Hand-over note after the visit to a toy brand

The customer sells interactive pets through toy shops and packs them on its own line. It wants a battery robot puppy for children from three up: it walks across the floor on four legs, barks, lights its eyes and answers the child. Its last pet came back with stripped drives, because children hold the legs while it walks and bend them by hand. This one must survive both.

- Volume: 100,000 a year.
- Carton: the packing line takes one window carton, 190 mm high, 160 long and 130 wide inside. The puppy ships standing, in one piece.
- Mass: under 260 g with cells.
- Walking: a metre of hard floor in under 30 s on fresh cells, with legs that visibly move. Forward only; it needn't steer. It mustn't fall over on a 10° slope.
- Supply: 4.5 V from replaceable cells that any supermarket sells; half an hour of play. The battery compartment opens only with a tool, and its fastening must not come loose in a child's hand.
- Answers to: a clap or call, a stroke on the crown or under the chin, and a hand about 100 mm before its nose. The child can turn the head by hand, and it stays where it is put.
- Abuse tests: a twist of 0.45 N m from the toy standard ASTM F963, and a pull of 90 N and a push of 110 N from EN 71-1, on whatever a child can grasp or press.
- Use: indoors, dry, 5 to 35 °C.
- Cost: 7 dollars ex works.

The plant that will build it is a general toy factory: die casting, presses and wire forming, plush sewing, injection and blow moulding, pad printing, ultrasonic welding and hand assembly. Around it are suppliers of rubber goods, turned parts, circuit boards, small motors, springs, fasteners and loudspeakers.

**Design reasoning**

**Walking on one motor**

A metre in 30 s is 33 mm/s, which is slow. The hard parts are the 7 dollars and the children's hands.

A geared servo in each leg could even steer, but at roughly a dollar each, four would take over half the cost aim, and nobody asked for steering. One motor on wheels under stiff legs is cheapest, but then the legs don't walk. So one motor rocks all four legs, and each paw hides a wheel that rolls forward only. The front pair swings against the hind pair: as they spread, the hind wheels hold and the front ones roll; as they gather, it is the other way round. All wheels stay down, so nothing has to balance.

The shoulders sit 52.5 mm above the floor and the hips 46.5, with wheel axles 45.5 and 39.5 mm below them. An eccentric of 1.8 mm throw on levers 8.7 mm long swings each leg asin(1.8/8.7) = 12° each way. The swing gives 2 · sin 12° · (45.5 + 39.5) = 35 mm a crank turn. A held wheel turns with its leg through 24° and so rolls on by 7 · 24 · π/180 = 2.9 mm, twice a turn, which makes the stride 41 mm. A pawl may let its wheel slip back one rib, π · 14/28 = 1.6 mm, also twice a turn, which leaves 38 mm. At 80 rpm that is 51 mm/s.

A 130-size motor runs free at 9,400 rpm on 4.5 V. Four stages of 27 to 9 teeth give 81 to 1, so 116 rpm free and about 80 under load. Behind cells and fuses I expect 2 mN m at stall: 2 · 81 · 0.65 = 105 mN m at the crank. Walking should need about 33, still to be tested. A worm would save gears, but at 35 % efficiency it leaves 57 mN m, too little to slip the clutch that I want. With equal stages, all centres are 9 mm and one stepped gear serves three times.

The motor lies across the trunk, so every axis of drive and legs is parallel. Each side then stacks outward from the middle: gear case to 17 mm, a steel link from 17.2 to 18.2, the leg levers from 18.4 to 20.3, and the trunk's bearings from 20.8. The motor stands on edge, so that the first gear's pin passes its flat.

**Hands on the legs**

Two things can go wrong. If a child holds the legs, the motor stalls against them. A toothed clutch on the crankshaft slips first: 7 N · tan(55° + 11°) · 3.7 mm = 0.06 N m. A cam shuts a small switch once a turn; if it stays silent for 2 s the controller cuts the motor. The same switch parks the puppy square.

If a child bends a leg, the clutch can't help near the eccentric's dead centres, because the leg can't turn the crank there. So each hub has its own detent: a spring presses a grooved disc on six ridges, and it slips at about 49 N · tan(50° + 11°) · 3.2 mm = 0.28 N m, with lug friction 0.3. Without grease I count on 0.6. That puts 0.6/0.0087 = 69 N on a lever. The eccentric's 4 mm acetal pin then carries a link 0.7 mm and a lever 2.35 mm from its root: 70 · (0.7 + 2.35)/6.3 mm³ = 34 MPa, about half of yield, but its root is drawn sharp and needs a radius. The leg is clicked back by hand.

**What is moulded, and what isn't**

At 100,000 a year steel moulds pay. Blow moulding would make a cheaper empty head, but the head needs screw bosses, a neck bearing and seats inside. The shells are ABS, 1.6 mm thick on head and trunk and 1.5 on legs and ears, with 1.5° of draft on the skins and 0.7° on most bosses. Trunk, legs and ears part on their seams, so bosses and bearings draw straight.

The leg couplers are glass-filled nylon, since lever, journal and screw thread are one piece. Pinion, output gear, clutch, eccentrics, pawls and detent discs are acetal; the stepped gears are nylon, the wheels polypropylene, the eyes opal polycarbonate. The links are stamped from 1 mm galvanised strip and the crankshaft is sawn from 2.5 mm square steel, both cheaper than anything turned all over. Motor, pins, clips, screws, neck ring, lamps, speaker, microphone and switches are bought.

The tail is soft TPU with a square neck, caught between the trunk halves: 90 N/25 mm² = 3.6 MPa. An ear hangs on a tab with a screw across it: 90/(6.6 · 2.35) = 5.8 MPa. A pressed eye bears on a frame behind it, whose three ribs see 110 · 16.7/60 mm³ = 31 MPa at the screws, leaving out the plate. That is the highest of these, against about 40 for ABS.

**Cells, head and wires**

Three AA cells would last longer, but they add about 35 g to a puppy that I tally at 230 g, and break the 260 g limit. Three AAA cells do. They lie low in the belly, toward the rear, because the head is heavy and sits over the front legs. The door hooks in at the rear and has one captive M2 screw. A ledge over each plus plate keeps a reversed cell from touching it.

The board sits in the head, near everything that it listens to: an electret microphone, copper foils inside crown and chin, and an infrared pair behind the nostrils. Only six wires pass up the neck, for supply, motor and home switch, and a turn of 20° each way needs no sliding contacts. The board's five plugs have 2 to 6 pins, so none fits another's socket. One fuse sits on the first plus contact, another, on the board, is to guard the motor; the board's own parts aren't in the model yet.

The head turns on a plain spigot, where a greased O-ring, squeezed 0.2 mm, holds it by friction. A rib ends the turn; a twist of 0.45 N m puts about 28 N on it.

**Putting it together**

The gearbox is built and closed first. Pegs on it hold the leg couplers while the trunk shells go on from right and left, with battery box and tail between them. Collar and neck ring follow, then the legs, each with one screw at the paw and one at the pivot. The face carries eyes, muzzle and board; the back carries speaker, microphone and ears. The leads are plugged in while the head is open, and the head closes round the neck. A leg comes off with one screw; to reach the drive, head and collar come off first and the trunk is opened.

**Against the note**

- Carton: met. 170 mm high as it parks and about 173 with the legs gathered, of 190; about 143 long, of 160, and 117 wide, of 130.
- Mass: 210 g was my first estimate and the sum of the pieces is about 230; both pass, to be weighed.
- A metre in 30 s: 20 s by calculation. Hard wheels may skid on smooth floors, so to be tested.
- Slope of 10°: I estimate that it tips at 18°; to be tested.
- 4.5 V: met, 3 · 1.5 V. Half an hour: 0.35 A · 0.5 h = 0.18 Ah, modest for an AAA cell; to be tested.
- Battery door: it needs a screwdriver, and a 1.4 mm neck behind the M2 thread keeps the screw captive. Whether it works loose in play is to be tested.
- Clap, stroke and hand: provided for, ranges to be tested. It hears sounds but knows no words.
- Head stays where put: friction of about 0.1 N m estimated, to be tested.
- Twist, pull and push: the tail's neck, the ear's tab and the eye's frame pass on paper. The hold of the tail's soft flange, the boss of the ear's screw, a twist of either, a pull on a leg or the head and a push on the back aren't worked out, and must be before release. All to be tested.
- Held and bent legs: clutch and detents cover them in the plane of the swing, except a foreleg forced far back (see below); slip torques to be tested, a sideways bend to be worked out.
- 5 to 35 °C: not shown; cells and grease to be tested cold.
- Cost: not costed, so the 7 dollars are open until that is done, before release. One motor, three like gears and plain moulded bearings serve it; 37 screws work against it.

Some weak spots stay open. A foreleg forced backward meets the flank at about 50°, before its next click at 60°: the ridges must stand closer or the flank give way. Dry detents double the force on the drive, so they need a grease that lasts. The trunk nods 2 to 3° each way, because the forelegs reach lower as they swing back; the customer must say whether that suits.

design.py (build123d, millimetres) builds the pieces and their assembly, and ends with product, the parts list, where each made piece names the folder of its shop programs. Its other words: bodies: what moves as one, the first standing still; joins: how the copies of a body hold; joints: a tree, each at 0 in the pose drawn; holds_by: the pair that keeps a setting, or hand, or load; flexible: thin and springy; stops: copies that meet at the end of a range; loops: pins that close a linkage; couples: gears, screws, belts and cables; followers: pushed along until they touch; rolls: how it runs on the floor; cables: drawn only; order: each copy with the way it comes from, and how far; show: about six seconds of the product at work; along: threaded on before the wire is fixed; yearly: how many are made in a year; spec: the ratings, loads, sizes and flows of such a product; drives: what moves each axis. Part 1 of 3:

FILE: design.py
"""Robot puppy toy: one motor rocks four legs, and one-way wheels turn the rocking into travel."""

import math
from functools import cache

from build123d import *


# The puppy faces -y. Trunk, legs and drive are drawn in side view: X rearward, Y up, Z across.
# The head is drawn in front view: X across, Y up, Z out from its seam. Half shells are drawn above their parting face.

# ---- Mouldings and screws
WALL = 1.6  # head and trunk
LIMB_WALL = 1.5  # legs and ears
RIB = 1.2
DRAFT, BOSS_DRAFT = 1.5, 0.7  # degrees
GAP = 0.1  # between mouldings that lie against each other
RUN = 0.2  # play of moulded bearings
GEAR_RUN = 0.1  # play of the gears and the crank, whose bores are formed on ground pins
FIT = 0.2  # play of spigots, sockets and glued seats
SNUG = 0.05  # push fit of steel that is shut in, so that it works 0.1 tighter or looser
PRESS = 0.04  # over the ridges of the motor's knurled shaft, which aren't drawn
LEAD = 0.3  # lead-in chamfers
LIP_H, LIP_IN = 1.2, 2.8  # locating lip: its height, and the depth of its inner face under the skin
SCREW_D, SCREW_L, SCREW_HEAD_D, SCREW_HEAD_H = 2.2, 8, 4.2, 1.8  # pan-head tapping screw for plastics
TRUNK_SCREW_L = 9.5
PILOT_D, FILLED_PILOT_D, CLEAR_D, RECESS_D = 1.75, 1.85, 2.4, 4.6  # pilots in ABS and in glass-filled nylon, and the clearance hole
RECESS_R = 0.4  # the rounded mouths of the recesses in legs and ears
BOSS_D, WELL_D, WELL_FLOOR, SPIGOT = 4.4, 7.2, 1.4, 0.8  # screw boss, and the well that takes the screw's head
PIN_D, SHORT_PIN, LONG_PIN = 2, 10, 16  # standard steel pins

# ---- Axes, as (y, z)
SHOULDER, HIP = (-1.5, 52.5), (47, 46.5)
SWING = 12.5  # degrees each way at most
NECK_Y, NECK_TURN = 4, 20  # the head parts on the neck's axis

# ---- Skins. Rows: place along the piece, from and to across it, height of the outer (front, top) half, height of the other half
TRUNK = ((-20, 52, 52, 0, 0), (-15, 36.5, 68, 15.5, 15.5), (-4, 31, 76, 23, 23), (9, 28.5, 77, 24, 24), (25, 28, 72.5, 23, 23),
         (44, 27, 75.5, 24.5, 24.5), (58, 30, 72.5, 21, 21), (67, 38, 65, 13, 13), (71, 52, 52, 0, 0))
FRONT_LEG = ((-48.5, -16.5, -16.5, 0, 0), (-45.5, -26, -6, 8.5, 7.5), (-38.5, -27.5, -2, 9.5, 10), (-30.5, -22.5, -0.5, 8, 8.5), (-21.5, -15, 2, 8.5, 6.5),
             (-10.5, -13.5, 8.5, 9.5, 6), (0.5, -12.5, 11, 10, 5.5), (7.5, -9, 6.5, 6.5, 4), (10.5, -2, -2, 0, 0))
REAR_LEG = ((-43.5, 2, 2, 0, 0), (-41, -6.5, 10.5, 7.5, 6.5), (-35.5, -7, 17, 10.5, 9), (-28.5, -3, 17.5, 9.5, 8.5), (-20.5, -1, 14, 8.5, 7),
            (-11.5, -11.5, 14, 8, 6), (-0.5, -15, 13.5, 9, 5.5), (9.5, -10.5, 11.5, 7.5, 4.5), (15, 0, 0, 0, 0))
EAR = ((-42, -3.5, -3.5, 0, 0), (-37.5, -11, 3.5, 4.5, 6), (-28, -18.5, 8, 7, 9), (-14, -23.5, 14, 7.5, 9.5), (-3, -23.5, 17.5, 6, 7.5),
       (4, -21.5, 17, 5, 6.5), (9, -2.5, -2.5, 0, 0))
# The head's rows end with the fullness of the face: 2 is an ellipse.
HEAD = ((77.5, 0, 0, 0, 0, 2.3), (80, -23.5, 23.5, 31.5, 20.5, 2.4), (86, -35.5, 35.5, 45, 28.5, 2.5), (96, -42.5, 42.5, 47.5, 31.5, 2.7),
        (110, -42.5, 42.5, 40, 30.5, 2.8), (125, -40.5, 40.5, 38, 29.5, 2.9), (139, -36.5, 36.5, 34, 26, 2.9), (151, -25, 25, 26.5, 17, 2.8), (159, 0, 0, 0, 0, 2.5))
SNOUT_L, SNOUT_Y, SNOUT_W, SNOUT_UP, SNOUT_DOWN = 13, 111.5, 18.5, 7, 16  # how far it stands out, its level, and how far it spreads
HIND_SPLAY = 9  # degrees by which the rear legs stand outward
# Each half shell: rows, which of the two heights, fullness, lean of its parting face
SKINS = {"trunk": (TRUNK, 0, 2.35, 0), "face": (HEAD, 0, None, 0), "skull": (HEAD, 1, 2.5, 0),
         "ear top": (EAR, 0, 2.8, 0), "ear bottom": (EAR, 1, 2.5, 0),
         "front outer": (FRONT_LEG, 0, 2.4, 0), "front inner": (FRONT_LEG, 1, 2.4, 0),
         "rear outer": (REAR_LEG, 0, 2.4, -HIND_SPLAY), "rear inner": (REAR_LEG, 1, 2.4, HIND_SPLAY)}

# ---- Legs, measured from their pivots
LEG_X = {"front": 29, "rear": 33}  # the seam at the pivot, from the middle of the puppy
WHEEL_D, WHEEL_W, WHEEL_RIBS, WHEEL_RIB_H, WHEEL_SPOKES = 14, 4.5, 28, 0.45, 6
WHEEL_HUB_D, WHEEL_SLOT = 4.8, 6  # hub
AXLE = {"front": (-18, WHEEL_D / 2 - SHOULDER[1]), "rear": (5, WHEEL_D / 2 - HIP[1])}
TOE_SLOT = {"front": 9, "rear": 4.5}  # the wheel's slot runs out through the toe at this height over the floor
PAW_SCREW = {"front": (-12, -30.5), "rear": (7.5, -23)}
PAWL_AT, PAWL_W, PAWL_EYE_D, PEG_D = (7.2, 7.8), 3, 4.4, 2.2  # pawl's pivot from the axle
PAWL_STOP, PAWL_STOP_D = (-4, 2.6), 1.6  # keeps the pawl from falling over when the puppy is turned up
HUB_DEPTH, HUB_FLAT_D = 4.2, 18.6  # the flat by which the inner shell faces its pad
# Each hub holds a detent: a leg that is forced slips at 0.3 N m (0.6 without grease), and is clicked back by hand. Levels are out from the leg's seam.
DETENT_D, DETENT_T, DETENT_Z, DETENT_RIDGE = 11.2, 1.9, -2.6, (2.2, 0.9, 50)  # the disc, its face, and base, height and flank of the coupler's ridges
DETENT_RING_D, DETENT_RING_Z, DETENT_LUG_W, DETENT_LUGS = 14.2, 1, 3, (30, 150, 270)  # the disc's lugs slide in a slotted ring
DETENT_SPRING_D, DETENT_WIRE, DETENT_COILS, DETENT_FREE, DETENT_L = 10.2, 1.1, 2, 10.9, 6.9  # 40 N, and 49 N as it clicks
STEM_D, STEM_END, SHANK_D, SHANK_L = 5, 2.3, 3, 1.6  # the coupler's stem, and the pivot screw's shoulder, which seats on it and leaves the leg free
PIVOT_FLOOR = STEM_END + SHANK_L - WELL_FLOOR
PAD_D, PAD_BLEND, JOURNAL_D = 17.2, 5, 8  # the pads that swell from the flanks

# ---- Drive
MODULE, PINION_TEETH, WHEEL_TEETH, SHIFT, BACKLASH = 0.5, 9, 27, 0.35, 0.1  # four stages of 3 to 1
PINION_ADDENDUM, WHEEL_ADDENDUM = 0.95, 1.1  # in modules: a pair of teeth stays in mesh when all play is taken up
CENTRES = MODULE * (PINION_TEETH + WHEEL_TEETH) / 2
STAGE = WHEEL_TEETH // PINION_TEETH
THROW, LEVER = 1.8, 8.7  # eccentric and leg levers: 12 degrees each way
SPAN = math.dist(SHOULDER, HIP)
LEAN = math.degrees(math.asin(2 * LEVER / SPAN) - math.asin((SHOULDER[1] - HIP[1]) / SPAN))  # both levers stand square to the link
CRANK = (HIP[0] - LEVER * math.sin(math.radians(LEAN)), HIP[1] + LEVER * math.cos(math.radians(LEAN)))
POST = (SHOULDER[0] + LEVER * math.sin(math.radians(LEAN)), SHOULDER[1] - LEVER * math.cos(math.radians(LEAN)))
LINK_L = math.hypot(math.dist(CRANK, POST), THROW)
GEAR_AT = [(CRANK[0] - k * CENTRES, CRANK[1]) for k in (3, 2, 1)]
MOTOR_D, MOTOR_FLATS, MOTOR_L, MOTOR_CAP, MOTOR_SHAFT_L = 20.1, 15.1, 25, 5, 9  # 130-size motor
MOTOR_BOSS_D, MOTOR_BOSS_H, MOTOR_TAB_L, MOTOR_TAB_X = 6.1, 1.6, 3, 6.6  # its bearing bosses and terminals
MOTOR_RISE = (MOTOR_D - MOTOR_FLATS) / 2  # the can stands on edge, so that the first gear's pin passes its flat
MOTOR_TILT = math.degrees(math.asin(MOTOR_RISE / CENTRES))
MOTOR_AT = (GEAR_AT[0][0] - CENTRES * math.cos(math.radians(MOTOR_TILT)), CRANK[1] + MOTOR_RISE)
CASE_Z, CASE_FLOOR, CASE_WALL = 17, 1.5, 1.2  # half width of the gear case
MOTOR_FACE = MOTOR_L - CASE_Z + CASE_FLOOR
GEAR_W, GEAR_L, GEAR_STEP = 2, 5.2, 2.7  # wheel's width, length with the pinion, and the step from gear to gear
GEAR_Z = [MOTOR_FACE + RUN - k * GEAR_STEP for k in range(3)]
PINION_Z, PINION_L = 11.7, 3.4
OUTPUT_Z, OUTPUT_W, OUTPUT_WEB, OUTPUT_HUB = 2.9, 4.4, 1.2, 4  # the output gear, with the clutch in its recess
CLUTCH_D, CLUTCH_T, CLUTCH_RIDGE, SLEEVE_D, SLEEVE_L = 9, 2, (1.6, 0.6, 55), 5.4, 5.8
SPRING_D, SPRING_WIRE, SPRING_COILS, SPRING_FREE = 7.4, 0.6, 4, 13.8  # 7 N on greased flanks: the clutch slips at about 0.06 N m
WASHER_D, WASHER_BORE, WASHER_T, WASHER_Z = 9, 4.3, 0.8, -9  # ISO 7089 M4, which seats the spring
CLIP_D, CLIP_OUTSIDE, CLIP_T, CLIP_GROOVE = 2.3, 6, 0.6, 0.65  # DIN 6799 clips, which take the spring's force
CLIP_Z = (OUTPUT_Z + OUTPUT_WEB + CLUTCH_T, WASHER_Z - CLIP_T)
GROOVE_Z = (CLIP_Z[0] + CLIP_T - CLIP_GROOVE, CLIP_Z[1])
SPRING_L = OUTPUT_Z - OUTPUT_HUB - WASHER_Z - WASHER_T
SHAFT_A, SHAFT_L, WAIST_D, WAIST_END = 2.5, 31.2, 3, 10  # square crankshaft, with its corners turned off beside the third gear
# The legs' detents limit the force on pins, links and levers to 35 N a leg, or 70 N without grease.
CRANK_D, CRANK_PIN_D, POST_D, POST_END = 8, 4, 3, 16.4  # the eccentric's journal and pin, and the pin of the shoulder's lever
FLANGE_Z, FLANGE_T, FLANGE_D = 11.5, 2, 10  # the eccentric's flange, which keeps it in the case
LOBE_AT, LOBE_D = 2.6, 7  # the cam on that flange: it shuts the home switch once a turn, when the puppy stands square
HOME_AT, HOME_L, HOME_W, HOME_H, HOME_NOSE = (CRANK[0] - 11, CRANK[1] + 5.7), 8, 3.6, 4.6, 1  # the switch, from its lever's pivot
HOME_LEVER_L, HOME_LEVER_T, HOME_LEVER_Z, HOME_LEVER_W, HOME_PINS, HOME_PIN_L = 12.5, 0.6, 2.2, 2, (-5.5, -2.5), 3
LINK_Z, LINK_T, EYE_RIM = 17.2, 1, 1.6
LEVER_Z, LEVER_T, LEVER_W = LINK_Z + LINK_T + RUN, 1.9, 9
COUPLER_Z, BEARING_Z = 19.1, 20.8  # inner face of a coupler's flange, and of the bearing that it lies against
CORE_D, GUIDE_D, GUIDE_SHORT = 4.1, 3.2, 5.5  # pegs on the gear case hold the couplers by their cores until the trunk is shut, and then run clear
CASE_SCREWS = ((-2.6, 58.2), (37, CRANK[1] + 11.4), (55.3, 59.8))
LUG_D, LUG_H, LUG_SPIGOT_D, MOUNT_D, MOUNT_T = 5.8, 8.4, 3.7, 7.6, 2.4  # the case's screw lugs and its mounts

# ---- Trunk, in a left and a right shell
TRUNK_SCREWS = ((-5, 65), (47, 68.4), (28, 68.4), (63, 52))  # the first two also clamp the gear case
NECK_D, NECK_SEAT, NECK_BORE = 34, 77.5, 24
NECK_SPIGOT_D, NECK_FLANGE_D, NECK_FLANGE_Y, NECK_TOP, NECK_STOP_W = 29.2, 33.4, 81, 82.6, 3
ORING_BORE, ORING_CORD, ORING_Y, ORING_GROOVE, ORING_SQUEEZE = 26.5, 1.5, 78.7, 1.8, 0.2  # friction ring of the neck, greased: about 0.1 N m
COLLAR_TOP, COLLAR_BOTTOM = (36.6, 75.6, 3), (41, 70.6, 7)  # diameter, level, degrees of dip toward the chest
COLLAR_PLAY, COLLAR_BARB, COLLAR_BARB_W = 0.3, 0.4, 5  # two barbs snap into the sides of the neck
TAIL_ROOT, TAIL_RISE = (61.6, 70.4), 54  # where the tail leaves the rump, and how steeply
TAIL_SPINE, TAIL_CURL = ((66.5, 73.2), (73, 73), (79, 72.8), (83.3, 76), (85.3, 82.2)), 80  # its middle line as (y, z), and the heading at the tip
TAIL_BASE_R, TAIL_TIP_R, TAIL_WAIST = 4.1, 2.6, 0.4
TAIL_NECK, TAIL_FLANGE, TAIL_FLANGE_T, TAIL_SEAT = 5, 9.4, 2.4, 2.7  # for a pull of 90 N
DOOR = ((-11, 0), (-9.7, 4), (-5, 7.4), (1, 11.5), (7, 16.2), (16, 18.6), (25, 19.3), (31, 18.9), (37.5, 17.6), (45.5, 14.9), (52, 11.5), (56.5, 6), (57.5, 0))  # y, half width
DOOR_SCREW_Y, DOOR_SEAT_Z, DOOR_RIBS = -7.4, 34.8, (18, 38)
DOOR_SCREW_D, DOOR_SCREW_L, DOOR_SCREW_NECK, DOOR_SCREW_NECK_L = 2, 8, 1.4, 5  # captive M2: it is run once through the door's tapped hole, and its neck turns free there
DOOR_POCKET, DOOR_POCKET_D = DOOR_SCREW_NECK_L - WELL_FLOOR, 4.8  # a tube on the door, in which the 3 mm of thread spin free of both nuts
INSERT_D, INSERT_L, INSERT_BOSS_D = 3, 4, 6.2
DOOR_TAB = ((53.5, 29.9), (59.3, 32.95), (59.3, 34.4), (53.5, 32.3))  # y, z; hooks over the trunk's wall
DOOR_TAB_W, DOOR_TOP = 6, 37.4

# ---- Battery bay for three AAA cells (IEC LR03)
CELL_D, CELL_L, CELL_PITCH = 10.3, 44.3, 10.55
BAY_Y, BAY_Z = 30.2, 39.4  # middle of the middle cell
BAY_L, BAY_W, BAY_ROOF, BAY_END, BAY_EDGE = 48.3, 32, 5.3, 1.8, -3
CELL_TILT = 20  # degrees at which an outer cell passes the opening
NOTCH_Y, NOTCH_L, NOTCH_Z = 26, 12, 2.6  # in the side walls, for a fingernail behind the outer cells
TONGUES, TONGUE_W, TONGUE_REACH = (-12, 62), 3, 9  # the bay hangs in the trunk by four tongues
STRIP_T, STRIP_R, CONTACT_W, CONTACT_TAG, CONTACT_JAW, CONTACT_PLATE = 0.2, 0.8, 5, 8.8, 2.2, 5.6  # the contacts
CATCH_Z, CATCH_W, CATCH_H, CATCH_OUT = 7.4, 2, 1.8, 0.35  # the ramp that a contact's tag snaps over
TAG_HOLE_D, TAG_HOLE_Z = 1.2, 3  # for the lead
COIL_D, COIL_WIRE, COIL_TURNS, COIL_FREE = 3.6, 0.35, 4, 6.6  # presses a cell of 43.3 to 44.5 on its plus plate with 2 to 4 N
COIL_L = BAY_L - 2 * STRIP_T - CELL_L
LEDGE, LEDGE_Z = 0.6, 3.1  # stands out over each plus plate, so that a reversed cell can't touch it
SWITCH_Y, SWITCH_Z, SWITCH_L, SWITCH_W, SWITCH_H = -0.5, 36.7, 8.5, 3.7, 3.5
SWITCH_TRAVEL, SWITCH_LEVER, SWITCH_PITCH, SWITCH_SLOT = 2, 3, 2.5, (3, 8)  # the lever ends flush with the belly
FUSE_D, FUSE_T, FUSE_PITCH, FUSE_WIRE, FUSE_REACH = 7.4, 3, 5.1, 0.5, 7.5  # resettable fuse on the first plus contact

# ---- Head
HEAD_FLOOR = 80.5  # the flat inside, under the neck's flange
HEAD_SCREWS = ((-34, 106), (34, 106), (-9, 148), (9, 148))
EYE_ARCH = ((14, 120), (13.5, 126), (14, 132.5), (16, 137.7), (20, 140.7), (24.2, 141.4), (28.6, 139.5), (32.6, 134.2), (35, 126.4), (35.7, 119), (35.8, 113.4))  # front view, as (x, z)
EYE_LID = ((32.3, 112), (28, 111.6), (23, 112.8), (18.5, 115.8))
EYE_SUNK, EYE_BACK, EYE_FLANGE = 0.8, 2.9, 1.2
EYE_SURROUND = ((0, 0), (1.8, 0.35), (3, 1.5))  # the sunken band round each eye, and its crest: out from the eye, and up from it
EYE_APEX = (14, 124, -10)  # the flange's edge is a cone from here
EYE_LED, FRAME_Z, FRAME_T, FRAME_SCREWS = (24, 126), 15, 2, ((-8, 123.5), (8, 123.5), (-8, 132.5), (8, 132.5))
FRAME_Y, FRAME_W, FRAME_RIB_T, FRAME_RIB_H, FRAME_RIB_PITCH = 128, 37, 1.2, 10, 9  # the bridge between the light wells, ribbed for a push of 110 N on an eye
MUZZLE = ((0, 117.6), (9.8, 116.7), (15.7, 114.2), (19.7, 111), (23.2, 108), (29.6, 106), (37.7, 103.5), (45, 98.2), (48.7, 90.3), (46, 81.8), (37, 77.3), (25, 77), (13, 77.3), (0, 77.3))
MUZZLE_Z, MUZZLE_APEX, MUZZLE_FLOOR = 39, (100, -11), 21  # the muzzle's seat is a cone through that outline
MUZZLE_SCREWS = ((-24, 94), (24, 94))
SMILE, DIMPLE, GROOVE_W, GROOVE_DEPTH = ((0, 86), (14.3, 85.4), (25.6, 96)), ((23.2, 97.5), (25.6, 96.4), (27.6, 94.2)), 0.9, 0.5
NOSE = ((0, 114.2), (2.5, 115.4), (6, 115.9), (10.4, 113.6), (12.3, 109), (11.4, 104.3), (7.7, 100.7), (0, 98))  # half of the heart
NOSE_Y, NOSE_SEAT = 106, 46.5  # its middle, and its flat seat
NOSE_ROWS = ((NOSE_SEAT, 1), (50, 0.99), (52.8, 0.96), (55.2, 0.87), (57, 0.7), (58, 0.47), (58.5, 0.24), (58.6, 0.06))  # Z, share of the outline
NOSTRIL, NOSTRIL_D = (6.8, 107.6), 3.9
LED_D, LED_FLANGE_D, LED_FLANGE_H, LED_H, LED_LEADS = 3, 3.8, 1, 5.2, 4  # 3 mm lamps
EAR_AT, EAR_SLOPE = (46, 150), 52  # middle of the fold as (x, z), and the flap's slope
EAR_SCREWS = ((-4.5, -30), (-6, -9))
ROOT_AT, ROOT_W, ROOT_T, ROOT_L = (-2.5, 0), 38, 12, 23  # the root, from the flap to the head
TAB_W, TAB_T, TAB_HOLE = 9, 2.4, 27.2  # the ear's tab inside the head
WEB_T, WEB_IN, WEB_OUT = 0.9, 9, 14  # the webs that brace its boss against a pull of 90 N
BOARD_W, BOARD_H, BOARD_R, BOARD_T, BOARD_Y, BOARD_Z, BOARD_HOLES = 52, 32, 2, 1.6, 101, 12, 44
PH_PITCH, PH_END, PH_W, PH_H, PH_ROW, PH_MATED, PH_HOLE_D, PH_GRIP = 2, 1.95, 4.5, 6, 0.55, 8, 0.75, 0.04  # JST PH sockets and plugs
SOCKETS = {"trunk": (-12, -11.5, 6), "sound": (12, -11.5, 5), "eyes": (-14, 11.5, 4), "nose": (0, 11.5, 3), "touch": (12, 11.5, 2)}  # place on the board, and pins: no two are alike
SPEAKER_D, SPEAKER_H, SPEAKER_RIM, SPEAKER_Y, SPEAKER_Z = 28, 5, 1.1, 119, 26
CLAMP_Z, CLAMP_SCREWS = 19.5, 38
MIC_D, MIC_H, MIC_Y, MIC_Z = 6, 2.7, 96, 29
POWER_WIRE, SIGNAL_WIRE = 1, 0.7  # 26 and 30 AWG over their insulation
FOIL_L, FOIL_W, FOIL_R, FOIL_T = 12, 6, 2.5, 0.1
CROWN_FLAT, CHIN_FLAT = (155.5, 11, 191), (86.6, 42.2, -34)  # Y, Z and the heading of the flats that the touch foils stick to

UP = (Align.CENTER, Align.CENTER, Align.MIN)
DOWN = (Align.CENTER, Align.CENTER, Align.MAX)


# ================================================================ shapes that several pieces share

def tan(degrees):
    return math.tan(math.radians(degrees))


def post(at, start, end, d, draft=BOSS_DRAFT):
    """A round post or hole along Z: d across at start, and wider by its draft toward end."""
    length, base = abs(end - start), Plane((*at, start), z_dir=(0, 0, end - start))
    return Solid.make_cone(d / 2, d / 2 + length * tan(draft), length, base) if draft else Solid.make_cylinder(d / 2, length, base)


def block(at, start, end, w, h, r=0, draft=BOSS_DRAFT):
    """The same with a rectangular section, w by h, and corners of radius r."""
    more = abs(end - start) * tan(draft)
    wires = []
    for z, grow in ((start, 0), (end, more)):
        wire = Wire.make_rect(w + 2 * grow, h + 2 * grow)
        wires.append(Pos(*at, z) * (wire.fillet_2d(r + grow, wire.vertices()) if r else wire))
    return Solid.make_loft(wires, ruled=True)


def grown(points, by):
    """A closed outline, moved outward."""
    turning = sum(a[0] * b[1] - a[1] * b[0] for a, b in zip(points, (*points[1:], points[0])))
    out = []
    for i, p in enumerate(points):
        a, b, c = (Vector(*points[k % len(points)]) for k in (i - 1, i, i + 1))
        before, way = (b - a).normalized(), ((b - a).normalized() + (c - b).normalized()).normalized()
        step = math.copysign(1, turning) * by / max(way.dot(before), 0.7)
        out.append((p[0] + way.Y * step, p[1] - way.X * step))
    return out


def loop(points, z=0):
    """A smooth closed curve through the points."""
    return Wire([Edge.make_spline([Vector(*p, z) for p in points], periodic=True, parameters=list(range(len(points) + 1)))])


def resampled(points, count=48):
    curve = Edge.make_spline([Vector(*p) for p in points], periodic=True)
    return [((p := curve.position_at(k / count)).X, p.Y) for k in range(count)]


def cornered(points, corner):
    """A closed outline of two smooth curves, which meet at the first point and at the one numbered corner."""
    runs = points[:corner + 1], [*points[corner:], points[0]]
    return Wire([Edge.make_spline([Vector(*p) for p in run], parameters=list(range(len(run)))) for run in runs])


def ruled(*wires):
    return Solid.make_loft(list(wires), ruled=True)


def stations(rows, count):
    """Evenly spaced rows on a smooth curve through the given ones, round at both ends."""
    keys = [*rows, *((s, b, a, -one, -other, *rest) for s, a, b, one, other, *rest in rows[-2:0:-1])]
    pairs = list(zip(keys, keys[1:] + keys[:1]))
    steps = [math.sqrt((q[0] - p[0]) ** 2 + ((q[1] - p[1]) ** 2 + (q[2] - p[2]) ** 2) / 2) for p, q in pairs]
    rates = [[(v - u) / h for u, v in zip(p, q)] for (p, q), h in zip(pairs, steps)]
    slopes = list(rates)
    for i in list(range(len(keys))) * 30:
        a, b = steps[i - 1], steps[i]
        slopes[i] = [(3 * (b * r + a * s) - b * m - a * n) / (2 * (a + b)) for r, s, m, n in zip(rates[i - 1], rates[i], slopes[i - 1], slopes[(i + 1) % len(keys)])]
    out = []
    for i in range(count):
        s, k = sum(steps[:len(rows) - 1]) * (i + 0.35) / (count - 0.3), 0
        while s > steps[k]:
            s, k = s - steps[k], k + 1
        t, h = s / steps[k], steps[k]
        out.append([(1 + 2 * t) * (1 - t) ** 2 * a + t * (1 - t) ** 2 * h * p + t * t * (3 - 2 * t) * b + t * t * (t - 1) * h * q
                    for a, b, p, q in zip(*pairs[k], slopes[k], slopes[k + 1])])
    return out


def snout(x, y):
    spread = (x / SNOUT_W) ** 2 + ((y - SNOUT_Y) / (SNOUT_UP if y > SNOUT_Y else SNOUT_DOWN)) ** 2
    return SNOUT_L * math.exp(-spread ** 1.5)


@cache
def net(skin, depth=0):
    """Sections across a half shell, as points that lie depth under its skin. They reach a little past the parting face."""
    rows, half, fullness, lean = SKINS[skin]
    count, across = {"face": (72, 36), "skull": (36, 20)}.get(skin, (40, 18))
    turns = [math.pi * j / across for j in range(across + 1)]
    points = []
    for s, a, b, *sizes in stations(rows, count):
        n, section = fullness or sizes[2], []
        for t in turns:
            r = (abs(math.cos(t)) ** n + math.sin(t) ** n) ** (-1 / n)
            rise = r * math.sin(t)
            u = (a + b) / 2 + (b - a) / 2 * r * math.cos(t) * (1 - tan(DRAFT) * rise)
            z = sizes[half] * rise + s * tan(lean) + (snout(u, s) * rise ** 2 if skin == "face" else 0)
            section.append(Vector(s, u, z) if skin == "trunk" else Vector(u, s, z))
        points.append(section)
    out = []
    for i, section in enumerate(points):
        before, after, moved = points[max(i - 1, 0)], points[min(i + 1, count - 1)], []
        for j, p in enumerate(section):
            normal = (after[j] - before[j]).cross(section[min(j + 1, across)] - section[max(j - 1, 0)]).normalized()
            q = p + normal * (depth if skin == "trunk" else -depth)
            if j in (0, across):
                q = Vector(q.X, q.Y, q.Y * tan(lean))
            moved.append(q - Vector(0, 0, 0.25 * (1 - math.sin(turns[j])) ** 2))
        if i in (0, count - 1):
            x, y = moved[across // 2].X, moved[across // 2].Y
            moved = [Vector(x, q.Y, q.Z) if skin == "trunk" else Vector(q.X, y, q.Z) for q in moved]
        out.append(moved)
    return out


def parting(skin):
    return Plane((0, 0, 0), x_dir=(1, 0, 0), z_dir=(0, -tan(SKINS[skin][3]), 1))


def beyond(plane, reach=400):
    """All that lies under a plane."""
    return Solid.make_box(2 * reach, 2 * reach, reach, Plane(plane.from_local_coords((-reach, -reach, -reach)), plane.x_dir, plane.z_dir))


@cache
def dome(skin, depth=0):
    """The solid under the skin of a half shell, or under the face that lies depth inside it."""
    wires = [Wire([Edge.make_spline(s, parameters=list(range(len(s)))), Edge.make_line(s[-1], s[0])]) for s in net(skin, depth)]
    return Solid.make_loft(wires).cut(beyond(parting(skin)))


@cache
def inside(skin, depth=0.8):
    """All on the inner side of a half shell, up to depth under its skin: bosses and ribs end there."""
    return dome(skin, depth).fuse(beyond(parting(skin)))


def clipped(skin, *solids):
    return [part for solid in solids for part in solid.intersect(inside(skin)).solids()]


def rim(skin, depth, z):
    sections = net(skin, depth)[1:-1]
    return loop(resampled([(p.X, p.Y) for p in [s[0] for s in sections] + [s[-1] for s in sections[::-1]]], 60), z)


def lip(skin, gaps):
    """The lip that enters the other half."""
    tongue = ruled(rim(skin, WALL + 2 * GAP, -LIP_H), rim(skin, WALL + GAP, 0))
    return tongue.cut(ruled(rim(skin, LIP_IN - 0.12, -2), rim(skin, LIP_IN - 0.08, 1))).cut(*gaps)


def within_lip(skin, gaps):
    """The wall thickens toward the seam, to carry the lip."""
    return ruled(rim(skin, LIP_IN, -1), rim(skin, LIP_IN + 0.6, 60)).fuse(*gaps)


def well(at, level, hole=CLEAR_D):
    """The recess for a screw's head and the hole under it, in a boss whose end is at level."""
    return [post(at, level + WELL_FLOOR, level + 50, RECESS_D), post(at, level - 2, level + WELL_FLOOR, hole, 0)]


def recess_rims(part, *places):
    """The edges in which those recesses break through a curved skin."""
    return part.edges().filter_by(GeomType.BSPLINE).filter_by(lambda edge: any(math.dist(tuple(edge.position_at(0.5))[:2], at) < RECESS_D / 2 + LEAD for at in places))


def pilot(at, level, depth=SCREW_L - WELL_FLOOR + 0.6):
    return post(at, level, level + depth, PILOT_D, -BOSS_DRAFT)


def mouth(at, level, d, facing):
    """The lead-in of a bore, in a face at level that looks up (1) or down (-1)."""
    return post(at, level - facing * LEAD, level + facing * LEAD, d - 0.01, 45)


def other_side(part):
    return part.mirror(Plane.XY)


# ================================================================ trunk

def upright(profile, y=NECK_Y):
    """A profile of (radius, height) points, turned about an upright axis."""
    return Solid.revolve(Face(Wire.make_polygon([(y + r, h) for r, h in profile])), 360, Axis((y, 0, 0), (0, 1, 0)))


def neck():
    spigot, groove, flange, slope = NECK_SPIGOT_D / 2, (NECK_SPIGOT_D + RUN) / 2 - ORING_CORD + ORING_SQUEEZE, NECK_FLANGE_D / 2, 0.08
    low, high = ORING_Y - ORING_GROOVE / 2, ORING_Y + ORING_GROOVE / 2
    return upright([(0, 62), (NECK_D / 2, 62), (NECK_D / 2, NECK_SEAT - slope), (spigot, NECK_SEAT), (spigot, low - slope), (groove, low), (groove, high),
                    (spigot, high + slope), (spigot, NECK_FLANGE_Y), (flange, NECK_FLANGE_Y + slope), (flange, NECK_TOP - 3 * slope), (0, NECK_TOP + 0.6)])


def neck_bore():
    wide = NECK_D / 2 - WALL
    return upright([(0, 60), (wide, 60), (wide, 74), (NECK_BORE / 2, 76.3), (NECK_BORE / 2, 95), (0, 95)])


def neck_notch():
    """The gap in the neck's flange, in which the head's stop swings."""
    edge, reach = NECK_STOP_W / 2 / math.cos(math.radians(NECK_TURN)), 20
    corners = [(NECK_Y, -1), (NECK_Y + reach, -1), (NECK_Y + reach, edge + reach * tan(NECK_TURN)), (NECK_Y, edge)]
    return Solid.extrude(Face(Wire.make_polygon([(x, NECK_FLANGE_Y - 0.4 + z * tan(DRAFT), z) for x, z in corners])), (0, 15, 0))


def collar_plane(row):
    return Plane((0, 0, row[1]), x_dir=(1, 0, 0), z_dir=(0, -tan(row[2]), 1))


BARB_PLANE = collar_plane(COLLAR_TOP).offset(-LEAD)


def barb_pocket():
    pocket = Pos(NECK_D / 2 - COLLAR_BARB - GAP, -COLLAR_BARB_W / 2 - FIT, -0.9) * Solid.make_box(1, COLLAR_BARB_W + 2 * FIT, 0.9 + 1.5 * GAP)
    return Plane.YZ.location.inverse() * Pos(Y=NECK_Y) * BARB_PLANE.location * pocket


def door_plan(more=0, top=42):
    """The door's outline, as a prism that stands upright through the belly."""
    outline = grown(resampled([*DOOR, *((y, -w) for y, w in DOOR[-2:0:-1])]), more)
    return Solid.extrude(Face(Plane.XZ * loop(outline, 20)), (0, top + 20, 0))


TAIL_PLANE = Plane(TAIL_ROOT, x_dir=(0, 0, 1), z_dir=(math.cos(math.radians(TAIL_RISE)), math.sin(math.radians(TAIL_RISE)), 0))


def tail_hole():
    return TAIL_PLANE * block((0, 0), -5, 20, TAIL_NECK + GAP, TAIL_NECK + GAP, draft=0)


def pad_face(leg):
    return LEG_X[leg] - HUB_DEPTH - RUN


PIVOT = {"front": SHOULDER, "rear": HIP}
TONGUE_Y = BAY_Z + BAY_ROOF + RIB / 2


def trunk_lip_gaps(more=0):
    """The lip is left out at the neck, the tail and the belly."""
    return [block((x, y), -5, 30, w + 2 * more, h + 2 * more, draft=-BOSS_DRAFT) for x, y, w, h in ((NECK_Y, 80, NECK_D + 1, 30), (66, 73, 24, 22), (25, 20, 120, 38))]


def trunk_half(lipped):
    """What both halves of the trunk share."""
    with BuildPart() as room:
        add(dome("trunk", WALL))
        add(beyond(Plane(TAIL_PLANE.offset(-TAIL_SEAT).origin, z_dir=-TAIL_PLANE.z_dir - Vector(0, 0, tan(BOSS_DRAFT)))), mode=Mode.SUBTRACT)
        if lipped:
            add(within_lip("trunk", trunk_lip_gaps()), mode=Mode.INTERSECT)
    with BuildPart() as half:
        add(dome("trunk"))
        add([post(at, pad_face(leg), 15, PAD_D, 10) for leg, at in PIVOT.items()])  # pads under the legs
        fillet(half.edges().filter_by(GeomType.BSPLINE).filter_by(lambda edge: edge.center().Z > 15), PAD_BLEND)
        add(neck().cut(beyond(Plane.XY)))
        add(room.part, mode=Mode.SUBTRACT)
        add([post(at, pad_face(leg) - WALL, 14, PAD_D - 2 * WALL, 10) for leg, at in PIVOT.items()], mode=Mode.SUBTRACT)
        add([post(at, BEARING_Z, pad_face(leg) - 0.5, JOURNAL_D + 2.8) for leg, at in PIVOT.items()])  # bearings
        add([cut for at in PIVOT.values() for cut in (post(at, BEARING_Z - 1, 35, JOURNAL_D + RUN + 0.03, -BOSS_DRAFT), mouth(at, BEARING_Z, JOURNAL_D + RUN, -1))], mode=Mode.SUBTRACT)
        add(clipped("trunk", *(block((y, TONGUE_Y), TONGUE_REACH - 3, 30, TONGUE_W + 2.6, RIB + 2.6, 1) for y in TONGUES)))  # sockets for the bay
        add([block((y, TONGUE_Y), TONGUE_REACH, 0, TONGUE_W + FIT, RIB + FIT) for y in TONGUES], mode=Mode.SUBTRACT)
        add([block((y, TONGUE_Y), TONGUE_REACH - 2.5, TONGUE_REACH - 3.5, TONGUE_W + FIT, RIB + FIT, draft=45) for y in TONGUES], mode=Mode.SUBTRACT)  # their lead-ins
        for opening in (neck_bore(), neck_notch(), barb_pocket(), door_plan(), tail_hole()):
            add(opening, mode=Mode.SUBTRACT)
    return half.part


def make_left_trunk_shell():
    ends = [0, 0, -MOUNT_T, -MOUNT_T]
    with BuildPart() as shell:
        add(trunk_half(True))
        add(lip("trunk", trunk_lip_gaps(0.3)))
        add(clipped("trunk", *(post(at, end, 30, BOSS_D) for at, end in zip(TRUNK_SCREWS, ends))))
        add([pilot(at, end, TRUNK_SCREW_L) for at, end in zip(TRUNK_SCREWS, ends)], mode=Mode.SUBTRACT)
    return shell.part


def make_right_trunk_shell():
    with BuildPart() as shell:
        add(trunk_half(False))
        add(clipped("trunk", *(post(at, MOUNT_T, 30, WELL_D) for at in TRUNK_SCREWS)))
        add([post(at, MOUNT_T - SPIGOT, MOUNT_T, BOSS_D) for at in TRUNK_SCREWS[:2]])  # these locate the gear case
        add([cut for at in TRUNK_SCREWS for cut in well(at, MOUNT_T)], mode=Mode.SUBTRACT)
    return other_side(shell.part)


DOOR_SCREW_PLANE = Plane((DOOR_SCREW_Y, DOOR_SEAT_Z + WELL_FLOOR, 0), x_dir=(0, 0, 1), z_dir=(0, -1, 0))


def make_battery_door():
    top = BAY_Z - CELL_D / 2 - GAP
    with BuildPart() as fittings:
        add(DOOR_SCREW_PLANE * post((0, 0), 0, 8, WELL_D))
        for y in DOOR_RIBS:  # these hold the cells in
            add(Plane((y, top, 0), x_dir=(0, 0, 1), z_dir=(0, -1, 0)) * block((0, 0), 0, 10, 2 * CELL_PITCH + 3, RIB))
        with BuildSketch():  # the tab's root
            with Locations((0, -1)):
                Polygon(*DOOR_TAB, align=None)
        extrude(amount=DOOR_TAB_W / 2)
        add(dome("trunk", 0.8), mode=Mode.INTERSECT)
    with BuildPart() as door:
        add(dome("trunk"))
        add(dome("trunk", WALL), mode=Mode.SUBTRACT)
        add(fittings.part)
        add(door_plan(-2 * GAP, DOOR_TOP), mode=Mode.INTERSECT)
        with BuildSketch():
            Polygon(*DOOR_TAB, align=None)
        extrude(amount=DOOR_TAB_W / 2)
        mirror(about=Plane.XY)
        add(DOOR_SCREW_PLANE * post((0, 0), -DOOR_POCKET, 0, DOOR_POCKET_D))
        add([DOOR_SCREW_PLANE * cut for cut in (*well((0, 0), 0, DOOR_SCREW_D), post((0, 0), 0, -DOOR_POCKET, CLEAR_D))], mode=Mode.SUBTRACT)
        with BuildSketch(Plane.XZ.offset(-25)):  # for the switch's lever
            with Locations((SWITCH_Y, 0)):
                RectangleRounded(*SWITCH_SLOT, 1)
        extrude(amount=-10, mode=Mode.SUBTRACT)
    return door.part


BAY_ENDS = [Rot(Z=turn) * Pos(0, -BAY_L / 2, BAY_EDGE) for turn in (0, 180)]  # front and rear: Y toward the cells, Z up from the wall's edge
CATCHES = [end * Pos(s * CELL_PITCH, -BAY_END, CATCH_Z) for end in BAY_ENDS for s in (1, -1)]


def roof_wells():
    """Room over the switch for its pins and their leads, and over each catch for the steel that forms it."""
    at, seat, top = (0, SWITCH_Y - BAY_Y), SWITCH_Z - BAY_Z, BAY_ROOF + RIB + 1
    return [block(at, seat, top, SWITCH_L - 1, SWITCH_W - 1.4), block(at, seat + 1.2, top, SWITCH_L + 3.2, SWITCH_W - 2),
            *(catch * block((0, -0.7), 0, 5, CATCH_W + 0.4, 2, draft=3) for catch in CATCHES)]


def make_battery_box():
    """Drawn about the middle cell, X across and Z up; everything hangs from the roof."""
    top, length, width = BAY_ROOF + RIB, BAY_L + 2 * (BAY_END - GAP), BAY_W + 2 * RIB - RUN
    front, rear = (y - BAY_Y for y in TONGUES)
    switch, seat, screw, boss_end = (0, SWITCH_Y - BAY_Y), SWITCH_Z - BAY_Z, (0, DOOR_SCREW_Y - BAY_Y), DOOR_SEAT_Z + DOOR_SCREW_NECK_L - BAY_Z
    with BuildPart() as box:
        add(block((0, 0), BAY_EDGE, top, width - GAP, length, 1.2))
        add(block((0, 0), BAY_EDGE, BAY_ROOF, BAY_W, BAY_L + 2 * GAP, 0.6, -BOSS_DRAFT), mode=Mode.SUBTRACT)
        with BuildSketch(Plane.XZ):  # the lower corners make way for the belly
            Polygon((13.2, BAY_EDGE - 1), (20, BAY_EDGE - 1), (20, -0.3), (15.6, -0.3), (13.2, BAY_EDGE), align=None)
            mirror(about=Plane.YZ)
        extrude(amount=length, both=True, mode=Mode.SUBTRACT)
        add([block((s * BAY_W / 2, NOTCH_Y - BAY_Y), NOTCH_Z, BAY_EDGE, 4, NOTCH_L, draft=10) for s in (-1, 1)], mode=Mode.SUBTRACT)
        add([block((s * CELL_PITCH / 2, 0), BAY_ROOF - 1.8, BAY_ROOF, 0.9, 30) for s in (-1, 1)])  # between the cells
        add([block((k * CELL_PITCH, -BAY_L / 2 if k else BAY_L / 2), LEDGE_Z, BAY_ROOF, CONTACT_W, 2 * (STRIP_T + LEDGE)) for k in (-1, 0, 1)])
        with BuildSketch(*(Plane(catch * Plane.YZ.location) for catch in CATCHES)):
            Polygon((LEAD, 0), (-CATCH_OUT, 0), (-CATCH_OUT, -LEAD), (LEAD, -CATCH_H - LEAD), align=None)
        extrude(amount=CATCH_W / 2, both=True)
        with BuildSketch(Plane.XY.offset(BAY_ROOF)):
            for y, wall in ((front, 1 - length / 2), (rear, length / 2 - 1)):
                with Locations((0, (y + wall) / 2)):
                    Rectangle(11.4, abs(y - wall))
                with Locations((0, y)):
                    Rectangle(2 * TONGUE_REACH - FIT, TONGUE_W)
            with Locations((0, 1 - length / 2)):
                RectangleRounded(SWITCH_L + 7, 1 - length / 2 - switch[1] + SWITCH_W / 2 + 2.2, 1, align=(Align.CENTER, Align.MAX))
        extrude(amount=RIB)
        add(post(screw, boss_end, BAY_ROOF, INSERT_BOSS_D))
        add(block((0, (screw[1] + switch[1]) / 2), boss_end + LEAD, BAY_ROOF, 3, switch[1] - screw[1]))  # these carry the door's pull to the bay
        add(block((0, (switch[1] - length / 2 + 1) / 2), 0, BAY_ROOF, 3, 1 - length / 2 - switch[1]))
        add(post(screw, boss_end, BAY_ROOF, INSERT_D, 0), mode=Mode.SUBTRACT)
        add(block(switch, seat - 3, BAY_ROOF, SWITCH_L + 2.2, SWITCH_W + 2.2, 0.5))
        add(block(switch, seat, seat - 4, SWITCH_L + FIT, SWITCH_W + FIT), mode=Mode.SUBTRACT)
        add(roof_wells(), mode=Mode.SUBTRACT)
    return box.part


def contact(width, tag_x):
    """A strip that straddles the bay's end wall: a plate toward the cells, and outside a tag whose window snaps over the catch."""
    half, bend = STRIP_T / 2, STRIP_R + STRIP_T / 2
    with BuildPart() as strip:
        with BuildLine(Plane.YZ) as line:
            FilletPolyline((-BAY_END - half, CONTACT_JAW), (-BAY_END - half, -bend), (half, -bend), (half, CONTACT_PLATE), radius=bend)
        with BuildSketch(Plane.XY.offset(CONTACT_JAW)):
            with Locations((0, -BAY_END - half)):
                Rectangle(width, STRIP_T)
        sweep(path=line.wire())
        with BuildSketch(Plane.XZ.offset(BAY_END)):
            with Locations((tag_x, CONTACT_JAW)):
                Rectangle(CONTACT_W, CONTACT_TAG - CONTACT_JAW, align=(Align.CENTER, Align.MIN))
            with Locations((tag_x, CATCH_Z - CATCH_H / 2)):
                Rectangle(CATCH_W + 2 * FIT, CATCH_H + 2 * FIT, mode=Mode.SUBTRACT)
        extrude(amount=STRIP_T)
    return strip.part


def make_end_contact():
    with BuildPart() as end:
        add(contact(CONTACT_W, 0))
        add(Plane.XZ * post((0, TAG_HOLE_Z), BAY_END - 1, BAY_END + 1, TAG_HOLE_D, 0), mode=Mode.SUBTRACT)  # the lead is soldered here
    return end.part


def make_bridge_contact():
    return contact(CELL_PITCH + CONTACT_W, CELL_PITCH / 2)


def coil(d, wire, length):
    with BuildPart() as spring:
        Cylinder(d / 2, length, align=UP)
        Hole(d / 2 - wire)
    return spring.part


def make_cell_spring():
    return coil(COIL_D, COIL_WIRE, COIL_L)


def make_collar():
    """A cone that is slid over the neck; its barbs keep it down and from turning."""
    top, bottom, bore, tip = collar_plane(COLLAR_TOP), collar_plane(COLLAR_BOTTOM), NECK_D + COLLAR_PLAY, NECK_D / 2 - COLLAR_BARB
    with BuildPart() as collar:
        add(ruled(Wire.make_circle(COLLAR_BOTTOM[0] / 2, bottom), Wire.make_circle(COLLAR_TOP[0] / 2, top)))
        fillet(collar.edges().filter_by(lambda e: e.is_closed), 0.45)
        add(ruled(Wire.make_circle(COLLAR_BOTTOM[0] / 2 - 1.1, bottom.offset(-0.2)), Wire.make_circle(bore / 2 - 0.3, top.offset(-1.4))), mode=Mode.SUBTRACT)
        Cylinder(bore / 2, 200, mode=Mode.SUBTRACT)
        with BuildSketch(Plane(BARB_PLANE.location * Plane.XZ.location)):
            Polygon((tip + 0.9, 0), (tip, 0), (tip, -LEAD), (tip + 0.9, -1.4), align=None)
            mirror(about=Plane.YZ)
        extrude(amount=COLLAR_BARB_W / 2, both=True)
    return collar.part


def make_tail():
    root = TAIL_PLANE.offset(GAP)
    spine = Edge.make_spline([root.origin, *(Vector(*at) for at in TAIL_SPINE)], [root.z_dir, Vector(*polar(1, TAIL_CURL))])
    with BuildPart() as tail:
        sections = []
        for k in range(25):
            share = math.sin(math.pi * k / 49)
            girth = TAIL_BASE_R + (TAIL_TIP_R - TAIL_BASE_R) * share ** 2 - TAIL_WAIST * math.sin(math.pi * min(1.6 * share, 1)) ** 2
            into_tip = max(1 - (1 - share) * spine.length / TAIL_TIP_R, 0)
            across = Plane(spine.position_at(share), x_dir=(0, 0, 1), z_dir=spine.tangent_at(share))
            sections.append(across * loop([polar(girth * math.sqrt(1 - into_tip ** 2), turn) for turn in range(15, 375, 30)]))
        add(Solid.make_loft(sections))
        with BuildSketch(TAIL_PLANE.offset(GAP)):
            Rectangle(TAIL_NECK, TAIL_NECK)
        extrude(amount=-TAIL_SEAT - GAP)
        with BuildSketch(TAIL_PLANE.offset(-TAIL_SEAT)):
            RectangleRounded(TAIL_FLANGE, TAIL_FLANGE, 3)
        extrude(amount=-TAIL_FLANGE_T)
    return tail.part


# ================================================================ legs

def seam_level(skin, at):
    return at[1] * tan(SKINS[skin][3])


def pawl_at(leg, off=(0, 0)):
    return AXLE[leg][0] + PAWL_AT[0] + off[0], AXLE[leg][1] + PAWL_AT[1] + off[1]


def wheel_slot(skin, leg):
    mid, (x, y) = seam_level(skin, AXLE[leg]), AXLE[leg]
    with BuildPart() as slot:
        with BuildSketch(Plane.XY.offset(mid - 6)):
            with Locations((x, y)):
                Circle(WHEEL_D / 2 + 0.6)
            with Locations((x, y - WHEEL_D / 2 + TOE_SLOT[leg])):
                Rectangle(16, 12, align=(Align.MAX, Align.MAX))
        extrude(amount=6 + WHEEL_SLOT / 2)
    return slot.part


def paw(skin, leg, *solid):
    """A hollow leg shell with the wheel's slot and the seat of its axle; what lies in solid isn't hollowed."""
    mid, room = seam_level(skin, AXLE[leg]), dome(skin, LIMB_WALL)
    with BuildPart() as shell:
        add(dome(skin))
        add(room.cut(*solid) if solid else room, mode=Mode.SUBTRACT)
        add(wheel_slot(skin, leg), mode=Mode.SUBTRACT)
        add(clipped(skin, post(AXLE[leg], mid + WHEEL_W / 2 + RUN, mid + 15, BOSS_D)))
        add(post(AXLE[leg], mid, mid + SHORT_PIN / 2 + FIT, PIN_D + SNUG, 0), mode=Mode.SUBTRACT)
    return shell.part


@cache
def outer_leg_shell(leg):
    skin = f"{leg} outer"
    mid, level = seam_level(skin, AXLE[leg]), seam_level(skin, PAW_SCREW[leg])
    with BuildPart() as shell:
        add(paw(skin, leg))
        add(clipped(skin, *(Rot(Z=turn) * block((0, 0), DETENT_Z + DETENT_T + DETENT_L, 15, DETENT_D, RIB) for turn in (0, 60, 120))))  # the spring's seat
        add(clipped(skin, post((0, 0), DETENT_RING_Z, 15, WELL_D), post(PAW_SCREW[leg], level - SPIGOT, 20, BOSS_D), post(pawl_at(leg), mid + PAWL_W / 2 + RUN, 20, PAWL_EYE_D - 0.4)))
        add(clipped(skin, post(pawl_at(leg, PAWL_STOP), mid - 0.6, 20, PAWL_STOP_D)))
        add(post(pawl_at(leg), mid - PAWL_W / 2 - 2, mid + PAWL_W, PEG_D, 0))  # carries the pawl, and locates the inner shell
        add([*well((0, 0), PIVOT_FLOOR, SHANK_D + RUN), post((0, 0), PIVOT_FLOOR, 0, STEM_D + GAP), pilot(PAW_SCREW[leg], level - SPIGOT)], mode=Mode.SUBTRACT)
        fillet(recess_rims(shell, (0, 0)), RECESS_R)
    return shell.part


def hub_flat(depth=0):
    """The flat, with a bevelled edge, by which the inner shell faces its pad."""
    return post((0, 0), HUB_DEPTH - depth, HUB_DEPTH + 5, HUB_FLAT_D + 0.8 * depth, 45)


@cache
def inner_leg_shell(leg):
    skin = f"{leg} inner"
    mid, level, floor = seam_level(skin, AXLE[leg]), seam_level(skin, PAW_SCREW[leg]), HUB_DEPTH - LIMB_WALL
    with BuildPart() as ring:
        add(post((0, 0), -DETENT_RING_Z, floor, DETENT_RING_D))
        add(post((0, 0), floor, -DETENT_RING_Z, DETENT_D + RUN), mode=Mode.SUBTRACT)
        add([Rot(Z=LEAN + turn) * block((DETENT_D / 2, 0), floor, -DETENT_RING_Z, 4, DETENT_LUG_W + GAP) for turn in DETENT_LUGS], mode=Mode.SUBTRACT)
    with BuildPart() as shell:
        add(paw(skin, leg, hub_flat(LIMB_WALL)))
        add(clipped(skin, post(PAW_SCREW[leg], level, level + 15, WELL_D), post(pawl_at(leg), mid + PAWL_W / 2 + RUN, mid + 15, PAWL_EYE_D)))
        add(ring.part)
        add(hub_flat(), mode=Mode.SUBTRACT)
        add([post((0, 0), 0, HUB_DEPTH, JOURNAL_D + GAP, 0), mouth((0, 0), HUB_DEPTH, JOURNAL_D + GAP, 1)], mode=Mode.SUBTRACT)
        add([*well(PAW_SCREW[leg], level + SPIGOT), post(PAW_SCREW[leg], level + SPIGOT, level - 1, BOSS_D + FIT)], mode=Mode.SUBTRACT)
        fillet(recess_rims(shell, PAW_SCREW[leg]), RECESS_R)
        add(post(pawl_at(leg), mid, mid + PAWL_W / 2 + 2.4, PEG_D + FIT, 0), mode=Mode.SUBTRACT)
    return shell.part

def make_left_foreleg_outer():
    return outer_leg_shell("front")


def make_left_foreleg_inner():
    return other_side(inner_leg_shell("front"))


def make_right_foreleg_outer():
    return other_side(outer_leg_shell("front"))


def make_right_foreleg_inner():
    return inner_leg_shell("front")


def make_left_hind_leg_outer():
    return outer_leg_shell("rear")


def make_left_hind_leg_inner():
    return other_side(inner_leg_shell("rear"))


def make_right_hind_leg_outer():
    return other_side(outer_leg_shell("rear"))


def make_right_hind_leg_inner():
    return inner_leg_shell("rear")


def polar(r, degrees):
    return r * math.cos(math.radians(degrees)), r * math.sin(math.radians(degrees))


def ridges(size, start, end, more=0):
    """Six ridges with sloping flanks, standing on Z = 0 between two radii."""
    base, height, flank = size
    with BuildPart() as star:
        for turn in range(0, 360, 60):
            with BuildSketch(Plane.YZ.rotated((0, 0, turn)).offset(start)):
                Trapezoid(base + 2 * more, height + more, flank, align=(Align.CENTER, Align.MIN))
            extrude(amount=end - start)
    return star.part


def make_detent_disc():
    """Its grooves lie on the coupler's ridges, and its lugs drive the leg."""
    with BuildPart() as disc:
        with BuildSketch():
            Circle(DETENT_D / 2)
            for turn in DETENT_LUGS:
                Rectangle(DETENT_RING_D / 2 - RUN, DETENT_LUG_W, rotation=turn, align=(Align.MIN, Align.CENTER))
        extrude(amount=DETENT_T)
        Hole((STEM_D + RUN) / 2)
        add(ridges(DETENT_RIDGE, STEM_D / 2 - LEAD, JOURNAL_D / 2 + RUN, 0.03), mode=Mode.SUBTRACT)
    return disc.part


def make_detent_spring():
    return coil(DETENT_SPRING_D, DETENT_WIRE, DETENT_L)


def make_wheel():
    """The ribs of the tread are the ratchet too: their steep side meets the pawl."""
    pitch, root, web = 360 / WHEEL_RIBS, WHEEL_D / 2 - WHEEL_RIB_H, 0.5
    with BuildPart() as wheel:
        with BuildSketch():
            tooth = ((root, -0.15), (WHEEL_D / 2, -0.15), (WHEEL_D / 2, 0.15), (root, 0.62))
            Polygon(*(polar(r, 90 + (k + share) * pitch) for k in range(WHEEL_RIBS) for r, share in tooth), align=None)
        extrude(amount=WHEEL_W / 2, both=True)
        with BuildSketch(Plane.XY.offset(web), Plane.XY.offset(-WHEEL_W / 2)):
            Circle(root - 1)
            Circle(WHEEL_HUB_D / 2, mode=Mode.SUBTRACT)
            with PolarLocations(0, WHEEL_SPOKES // 2, start_angle=90, angular_range=180):
                Rectangle(WHEEL_D, 0.9, mode=Mode.SUBTRACT)
        extrude(amount=WHEEL_W / 2 - web, mode=Mode.SUBTRACT)
        Hole((PIN_D + RUN) / 2)
        add([mouth((0, 0), s * WHEEL_W / 2, PIN_D + RUN, s) for s in (1, -1)], mode=Mode.SUBTRACT)
    return wheel.part


def make_pawl():
    """Its weight lays the tip between two ribs."""
    x, y = -PAWL_AT[0], WHEEL_D / 2 - PAWL_AT[1]
    with BuildPart() as pawl:
        with BuildSketch():
            Circle(PAWL_EYE_D / 2)
            Polygon((x + 0.35, y + 1.2), (x + 0.3, y - WHEEL_RIB_H + 0.02), (x + 1.3, y + 0.05), (0, -1), (0, 1), align=None)
        extrude(amount=PAWL_W / 2, both=True)
        Hole((PEG_D + RUN) / 2)
    return pawl.part


# ================================================================ drive

def teeth(count, shift, tip, root):
    """An involute gear's outline, with a tooth along X."""
    pitch, pressure = MODULE * count / 2, math.radians(20)
    base, involute = pitch * math.cos(pressure), lambda a: math.tan(a) - a
    half = (MODULE * (math.pi / 2 + 2 * shift * math.tan(pressure)) - BACKLASH / 2) / (2 * pitch) + involute(pressure)
    angle = lambda r: math.degrees(half - involute(math.acos(min(base / r, 1))))
    edges = []
    for k in range(count):
        at = lambda r, side, tooth=k: polar(r, 360 * tooth / count + side * angle(r))
        for side in (-1, 1):
            edges += [Edge.make_line(at(root, side), at(base, side)), Edge.make_three_point_arc(at(base, side), at((base + tip) / 2, side), at(tip, side))]
        edges += [Edge.make_line(at(tip, -1), at(tip, 1)), Edge.make_line(at(root, 1), at(root, -1, k + 1))]
    face = Face(Wire(edges))
    return face if face.normal_at().Z > 0 else -face


PINION_TIP, WHEEL_TIP = MODULE * (PINION_TEETH / 2 + PINION_ADDENDUM + SHIFT), MODULE * (WHEEL_TEETH / 2 + WHEEL_ADDENDUM - SHIFT)


def pinion_teeth():
    return teeth(PINION_TEETH, SHIFT, PINION_TIP, CENTRES - WHEEL_TIP - 0.1)


def wheel_teeth():
    return teeth(WHEEL_TEETH, -SHIFT, WHEEL_TIP, CENTRES - PINION_TIP - 0.2)


def make_pinion():
    with BuildPart() as pinion:
        extrude(pinion_teeth(), PINION_L)
        Hole((PIN_D - PRESS) / 2)  # pressed on the motor's knurled 2 mm shaft
        add(mouth((0, 0), 0, PIN_D - PRESS, -1), mode=Mode.SUBTRACT)
    return pinion.part


def make_stepped_gear():
    with BuildPart() as gear:
        extrude(pinion_teeth(), GEAR_L - GEAR_W)
        extrude(Pos(Z=GEAR_L - GEAR_W) * wheel_teeth(), GEAR_W)
        Hole((PIN_D + GEAR_RUN) / 2)
        add([mouth((0, 0), 0, PIN_D + GEAR_RUN, -1), mouth((0, 0), GEAR_L, PIN_D + GEAR_RUN, 1)], mode=Mode.SUBTRACT)
    return gear.part


def make_output_gear():
    """It turns on the clutch disc's sleeve, and the spring presses its ridges into the disc."""
    with BuildPart() as gear:
        extrude(wheel_teeth(), OUTPUT_W)
        with Locations((0, 0, OUTPUT_WEB)):
            Cylinder(CLUTCH_D / 2 + 0.3, OUTPUT_W, align=UP, mode=Mode.SUBTRACT)
            add(ridges(CLUTCH_RIDGE, SLEEVE_D / 2 + LEAD, CLUTCH_D / 2 + 0.5))
        Cylinder(SPRING_D / 2 + 0.3, OUTPUT_HUB, align=DOWN)
        Hole((SLEEVE_D + GEAR_RUN) / 2)
    return gear.part


def make_clutch_disc():
    with BuildPart() as disc:
        Cylinder(CLUTCH_D / 2, CLUTCH_T, align=UP)
        add(ridges(CLUTCH_RIDGE, SLEEVE_D / 2, CLUTCH_D / 2 + RUN, 0.03), mode=Mode.SUBTRACT)
        Cylinder(SLEEVE_D / 2, SLEEVE_L, align=DOWN)
        chamfer(disc.edges().group_by(Axis.Z)[0], LEAD)
        Box(SHAFT_A + SNUG, SHAFT_A + SNUG, 20, mode=Mode.SUBTRACT)
    return disc.part


def make_clutch_spring():
    return coil(SPRING_D, SPRING_WIRE, SPRING_L)


def make_crankshaft():
    with BuildPart() as shaft:
        Box(SHAFT_A, SHAFT_A, SHAFT_L)
        with BuildSketch(Plane.XZ):
            for d, start, end in ((WAIST_D, GROOVE_Z[0], WAIST_END), *((CLIP_D, z, z + CLIP_GROOVE) for z in GROOVE_Z)):
                with Locations((d / 2, start)):
                    Rectangle(SHAFT_A - d / 2, end - start, align=Align.MIN)
        revolve(axis=Axis.Z, mode=Mode.SUBTRACT)
    return shaft.part


def make_eccentric():
    """Z from the middle of the crankshaft; the pin and the cam stand toward +Y."""
    end, tip = FLANGE_Z - RIB, LEVER_Z + LEVER_T
    with BuildPart() as eccentric:
        add(post((0, 0), end, FLANGE_Z, SLEEVE_D, 0))
        add([post(at, FLANGE_Z, FLANGE_Z + FLANGE_T, d, 0) for at, d in (((0, 0), FLANGE_D), ((0, LOBE_AT), LOBE_D))])
        add(post((0, 0), FLANGE_Z + FLANGE_T, LINK_Z - RUN, CRANK_D, 0))
        add(post((0, THROW), LINK_Z - RUN, tip, CRANK_PIN_D, 0))
        chamfer(eccentric.edges().group_by(Axis.Z)[-1], LEAD)
        add(post((0, THROW), tip, LINK_Z + LEAD, RIB, 0), mode=Mode.SUBTRACT)  # cored out
        add(block((0, 0), end, SHAFT_L / 2 + GAP, SHAFT_A + SNUG, SHAFT_A + SNUG, draft=0), mode=Mode.SUBTRACT)
        chamfer(eccentric.edges().group_by(Axis.Z)[0].filter_by(GeomType.LINE), LEAD)
    return eccentric.part


LINK_EYES = ((0, POST_D + RUN), (LINK_L, CRANK_PIN_D + RUN))  # place and bore


def link_corners():
    """A bar that tapers from eye to eye: each corner with its radius."""
    (front, small), (rear, large) = ((x + s * (bore / 2 + EYE_RIM), bore / 2 + EYE_RIM) for s, (x, bore) in zip((-1, 1), LINK_EYES))
    return [(x, s * half, half - GAP) for x, half, s in ((front, small, -1), (rear, large, -1), (rear, large, 1), (front, small, 1))]


def make_link():
    with BuildPart() as link:
        with BuildSketch():
            Polygon(*((x, y) for x, y, _ in link_corners()), align=None)
            for x, y, radius in link_corners():
                fillet(vertices().sort_by_distance((x, y))[0], radius)
        extrude(amount=LINK_T)
        for x, bore in LINK_EYES:
            with Locations((x, 0)):
                Hole(bore / 2)
    return link.part


def coupler_stem(leg):
    """Flange, journal, the detent's ridges and the stem that the leg's outer shell turns on; Z from the middle of the puppy."""
    face = LEG_X[leg] + DETENT_Z
    across = JOURNAL_D - 2 * (face - BEARING_Z) * tan(BOSS_DRAFT)
    with BuildPart() as crown:
        add(ridges(DETENT_RIDGE, STEM_D / 2 - LEAD, JOURNAL_D / 2))
        add(post((0, 0), 0, 1, across - GAP, -15), mode=Mode.INTERSECT)  # leads the journal into its bearings
    with BuildPart() as stem:
        add(post((0, 0), COUPLER_Z, BEARING_Z - RUN, JOURNAL_D + 2.4, 0))
        add(post((0, 0), face, BEARING_Z - RUN, across))
        add(Pos(Z=face) * crown.part)
        add(post((0, 0), face, LEG_X[leg] + STEM_END, STEM_D, -BOSS_DRAFT))
        chamfer(stem.edges().group_by(Axis.Z)[-1], LEAD)
    return stem.part
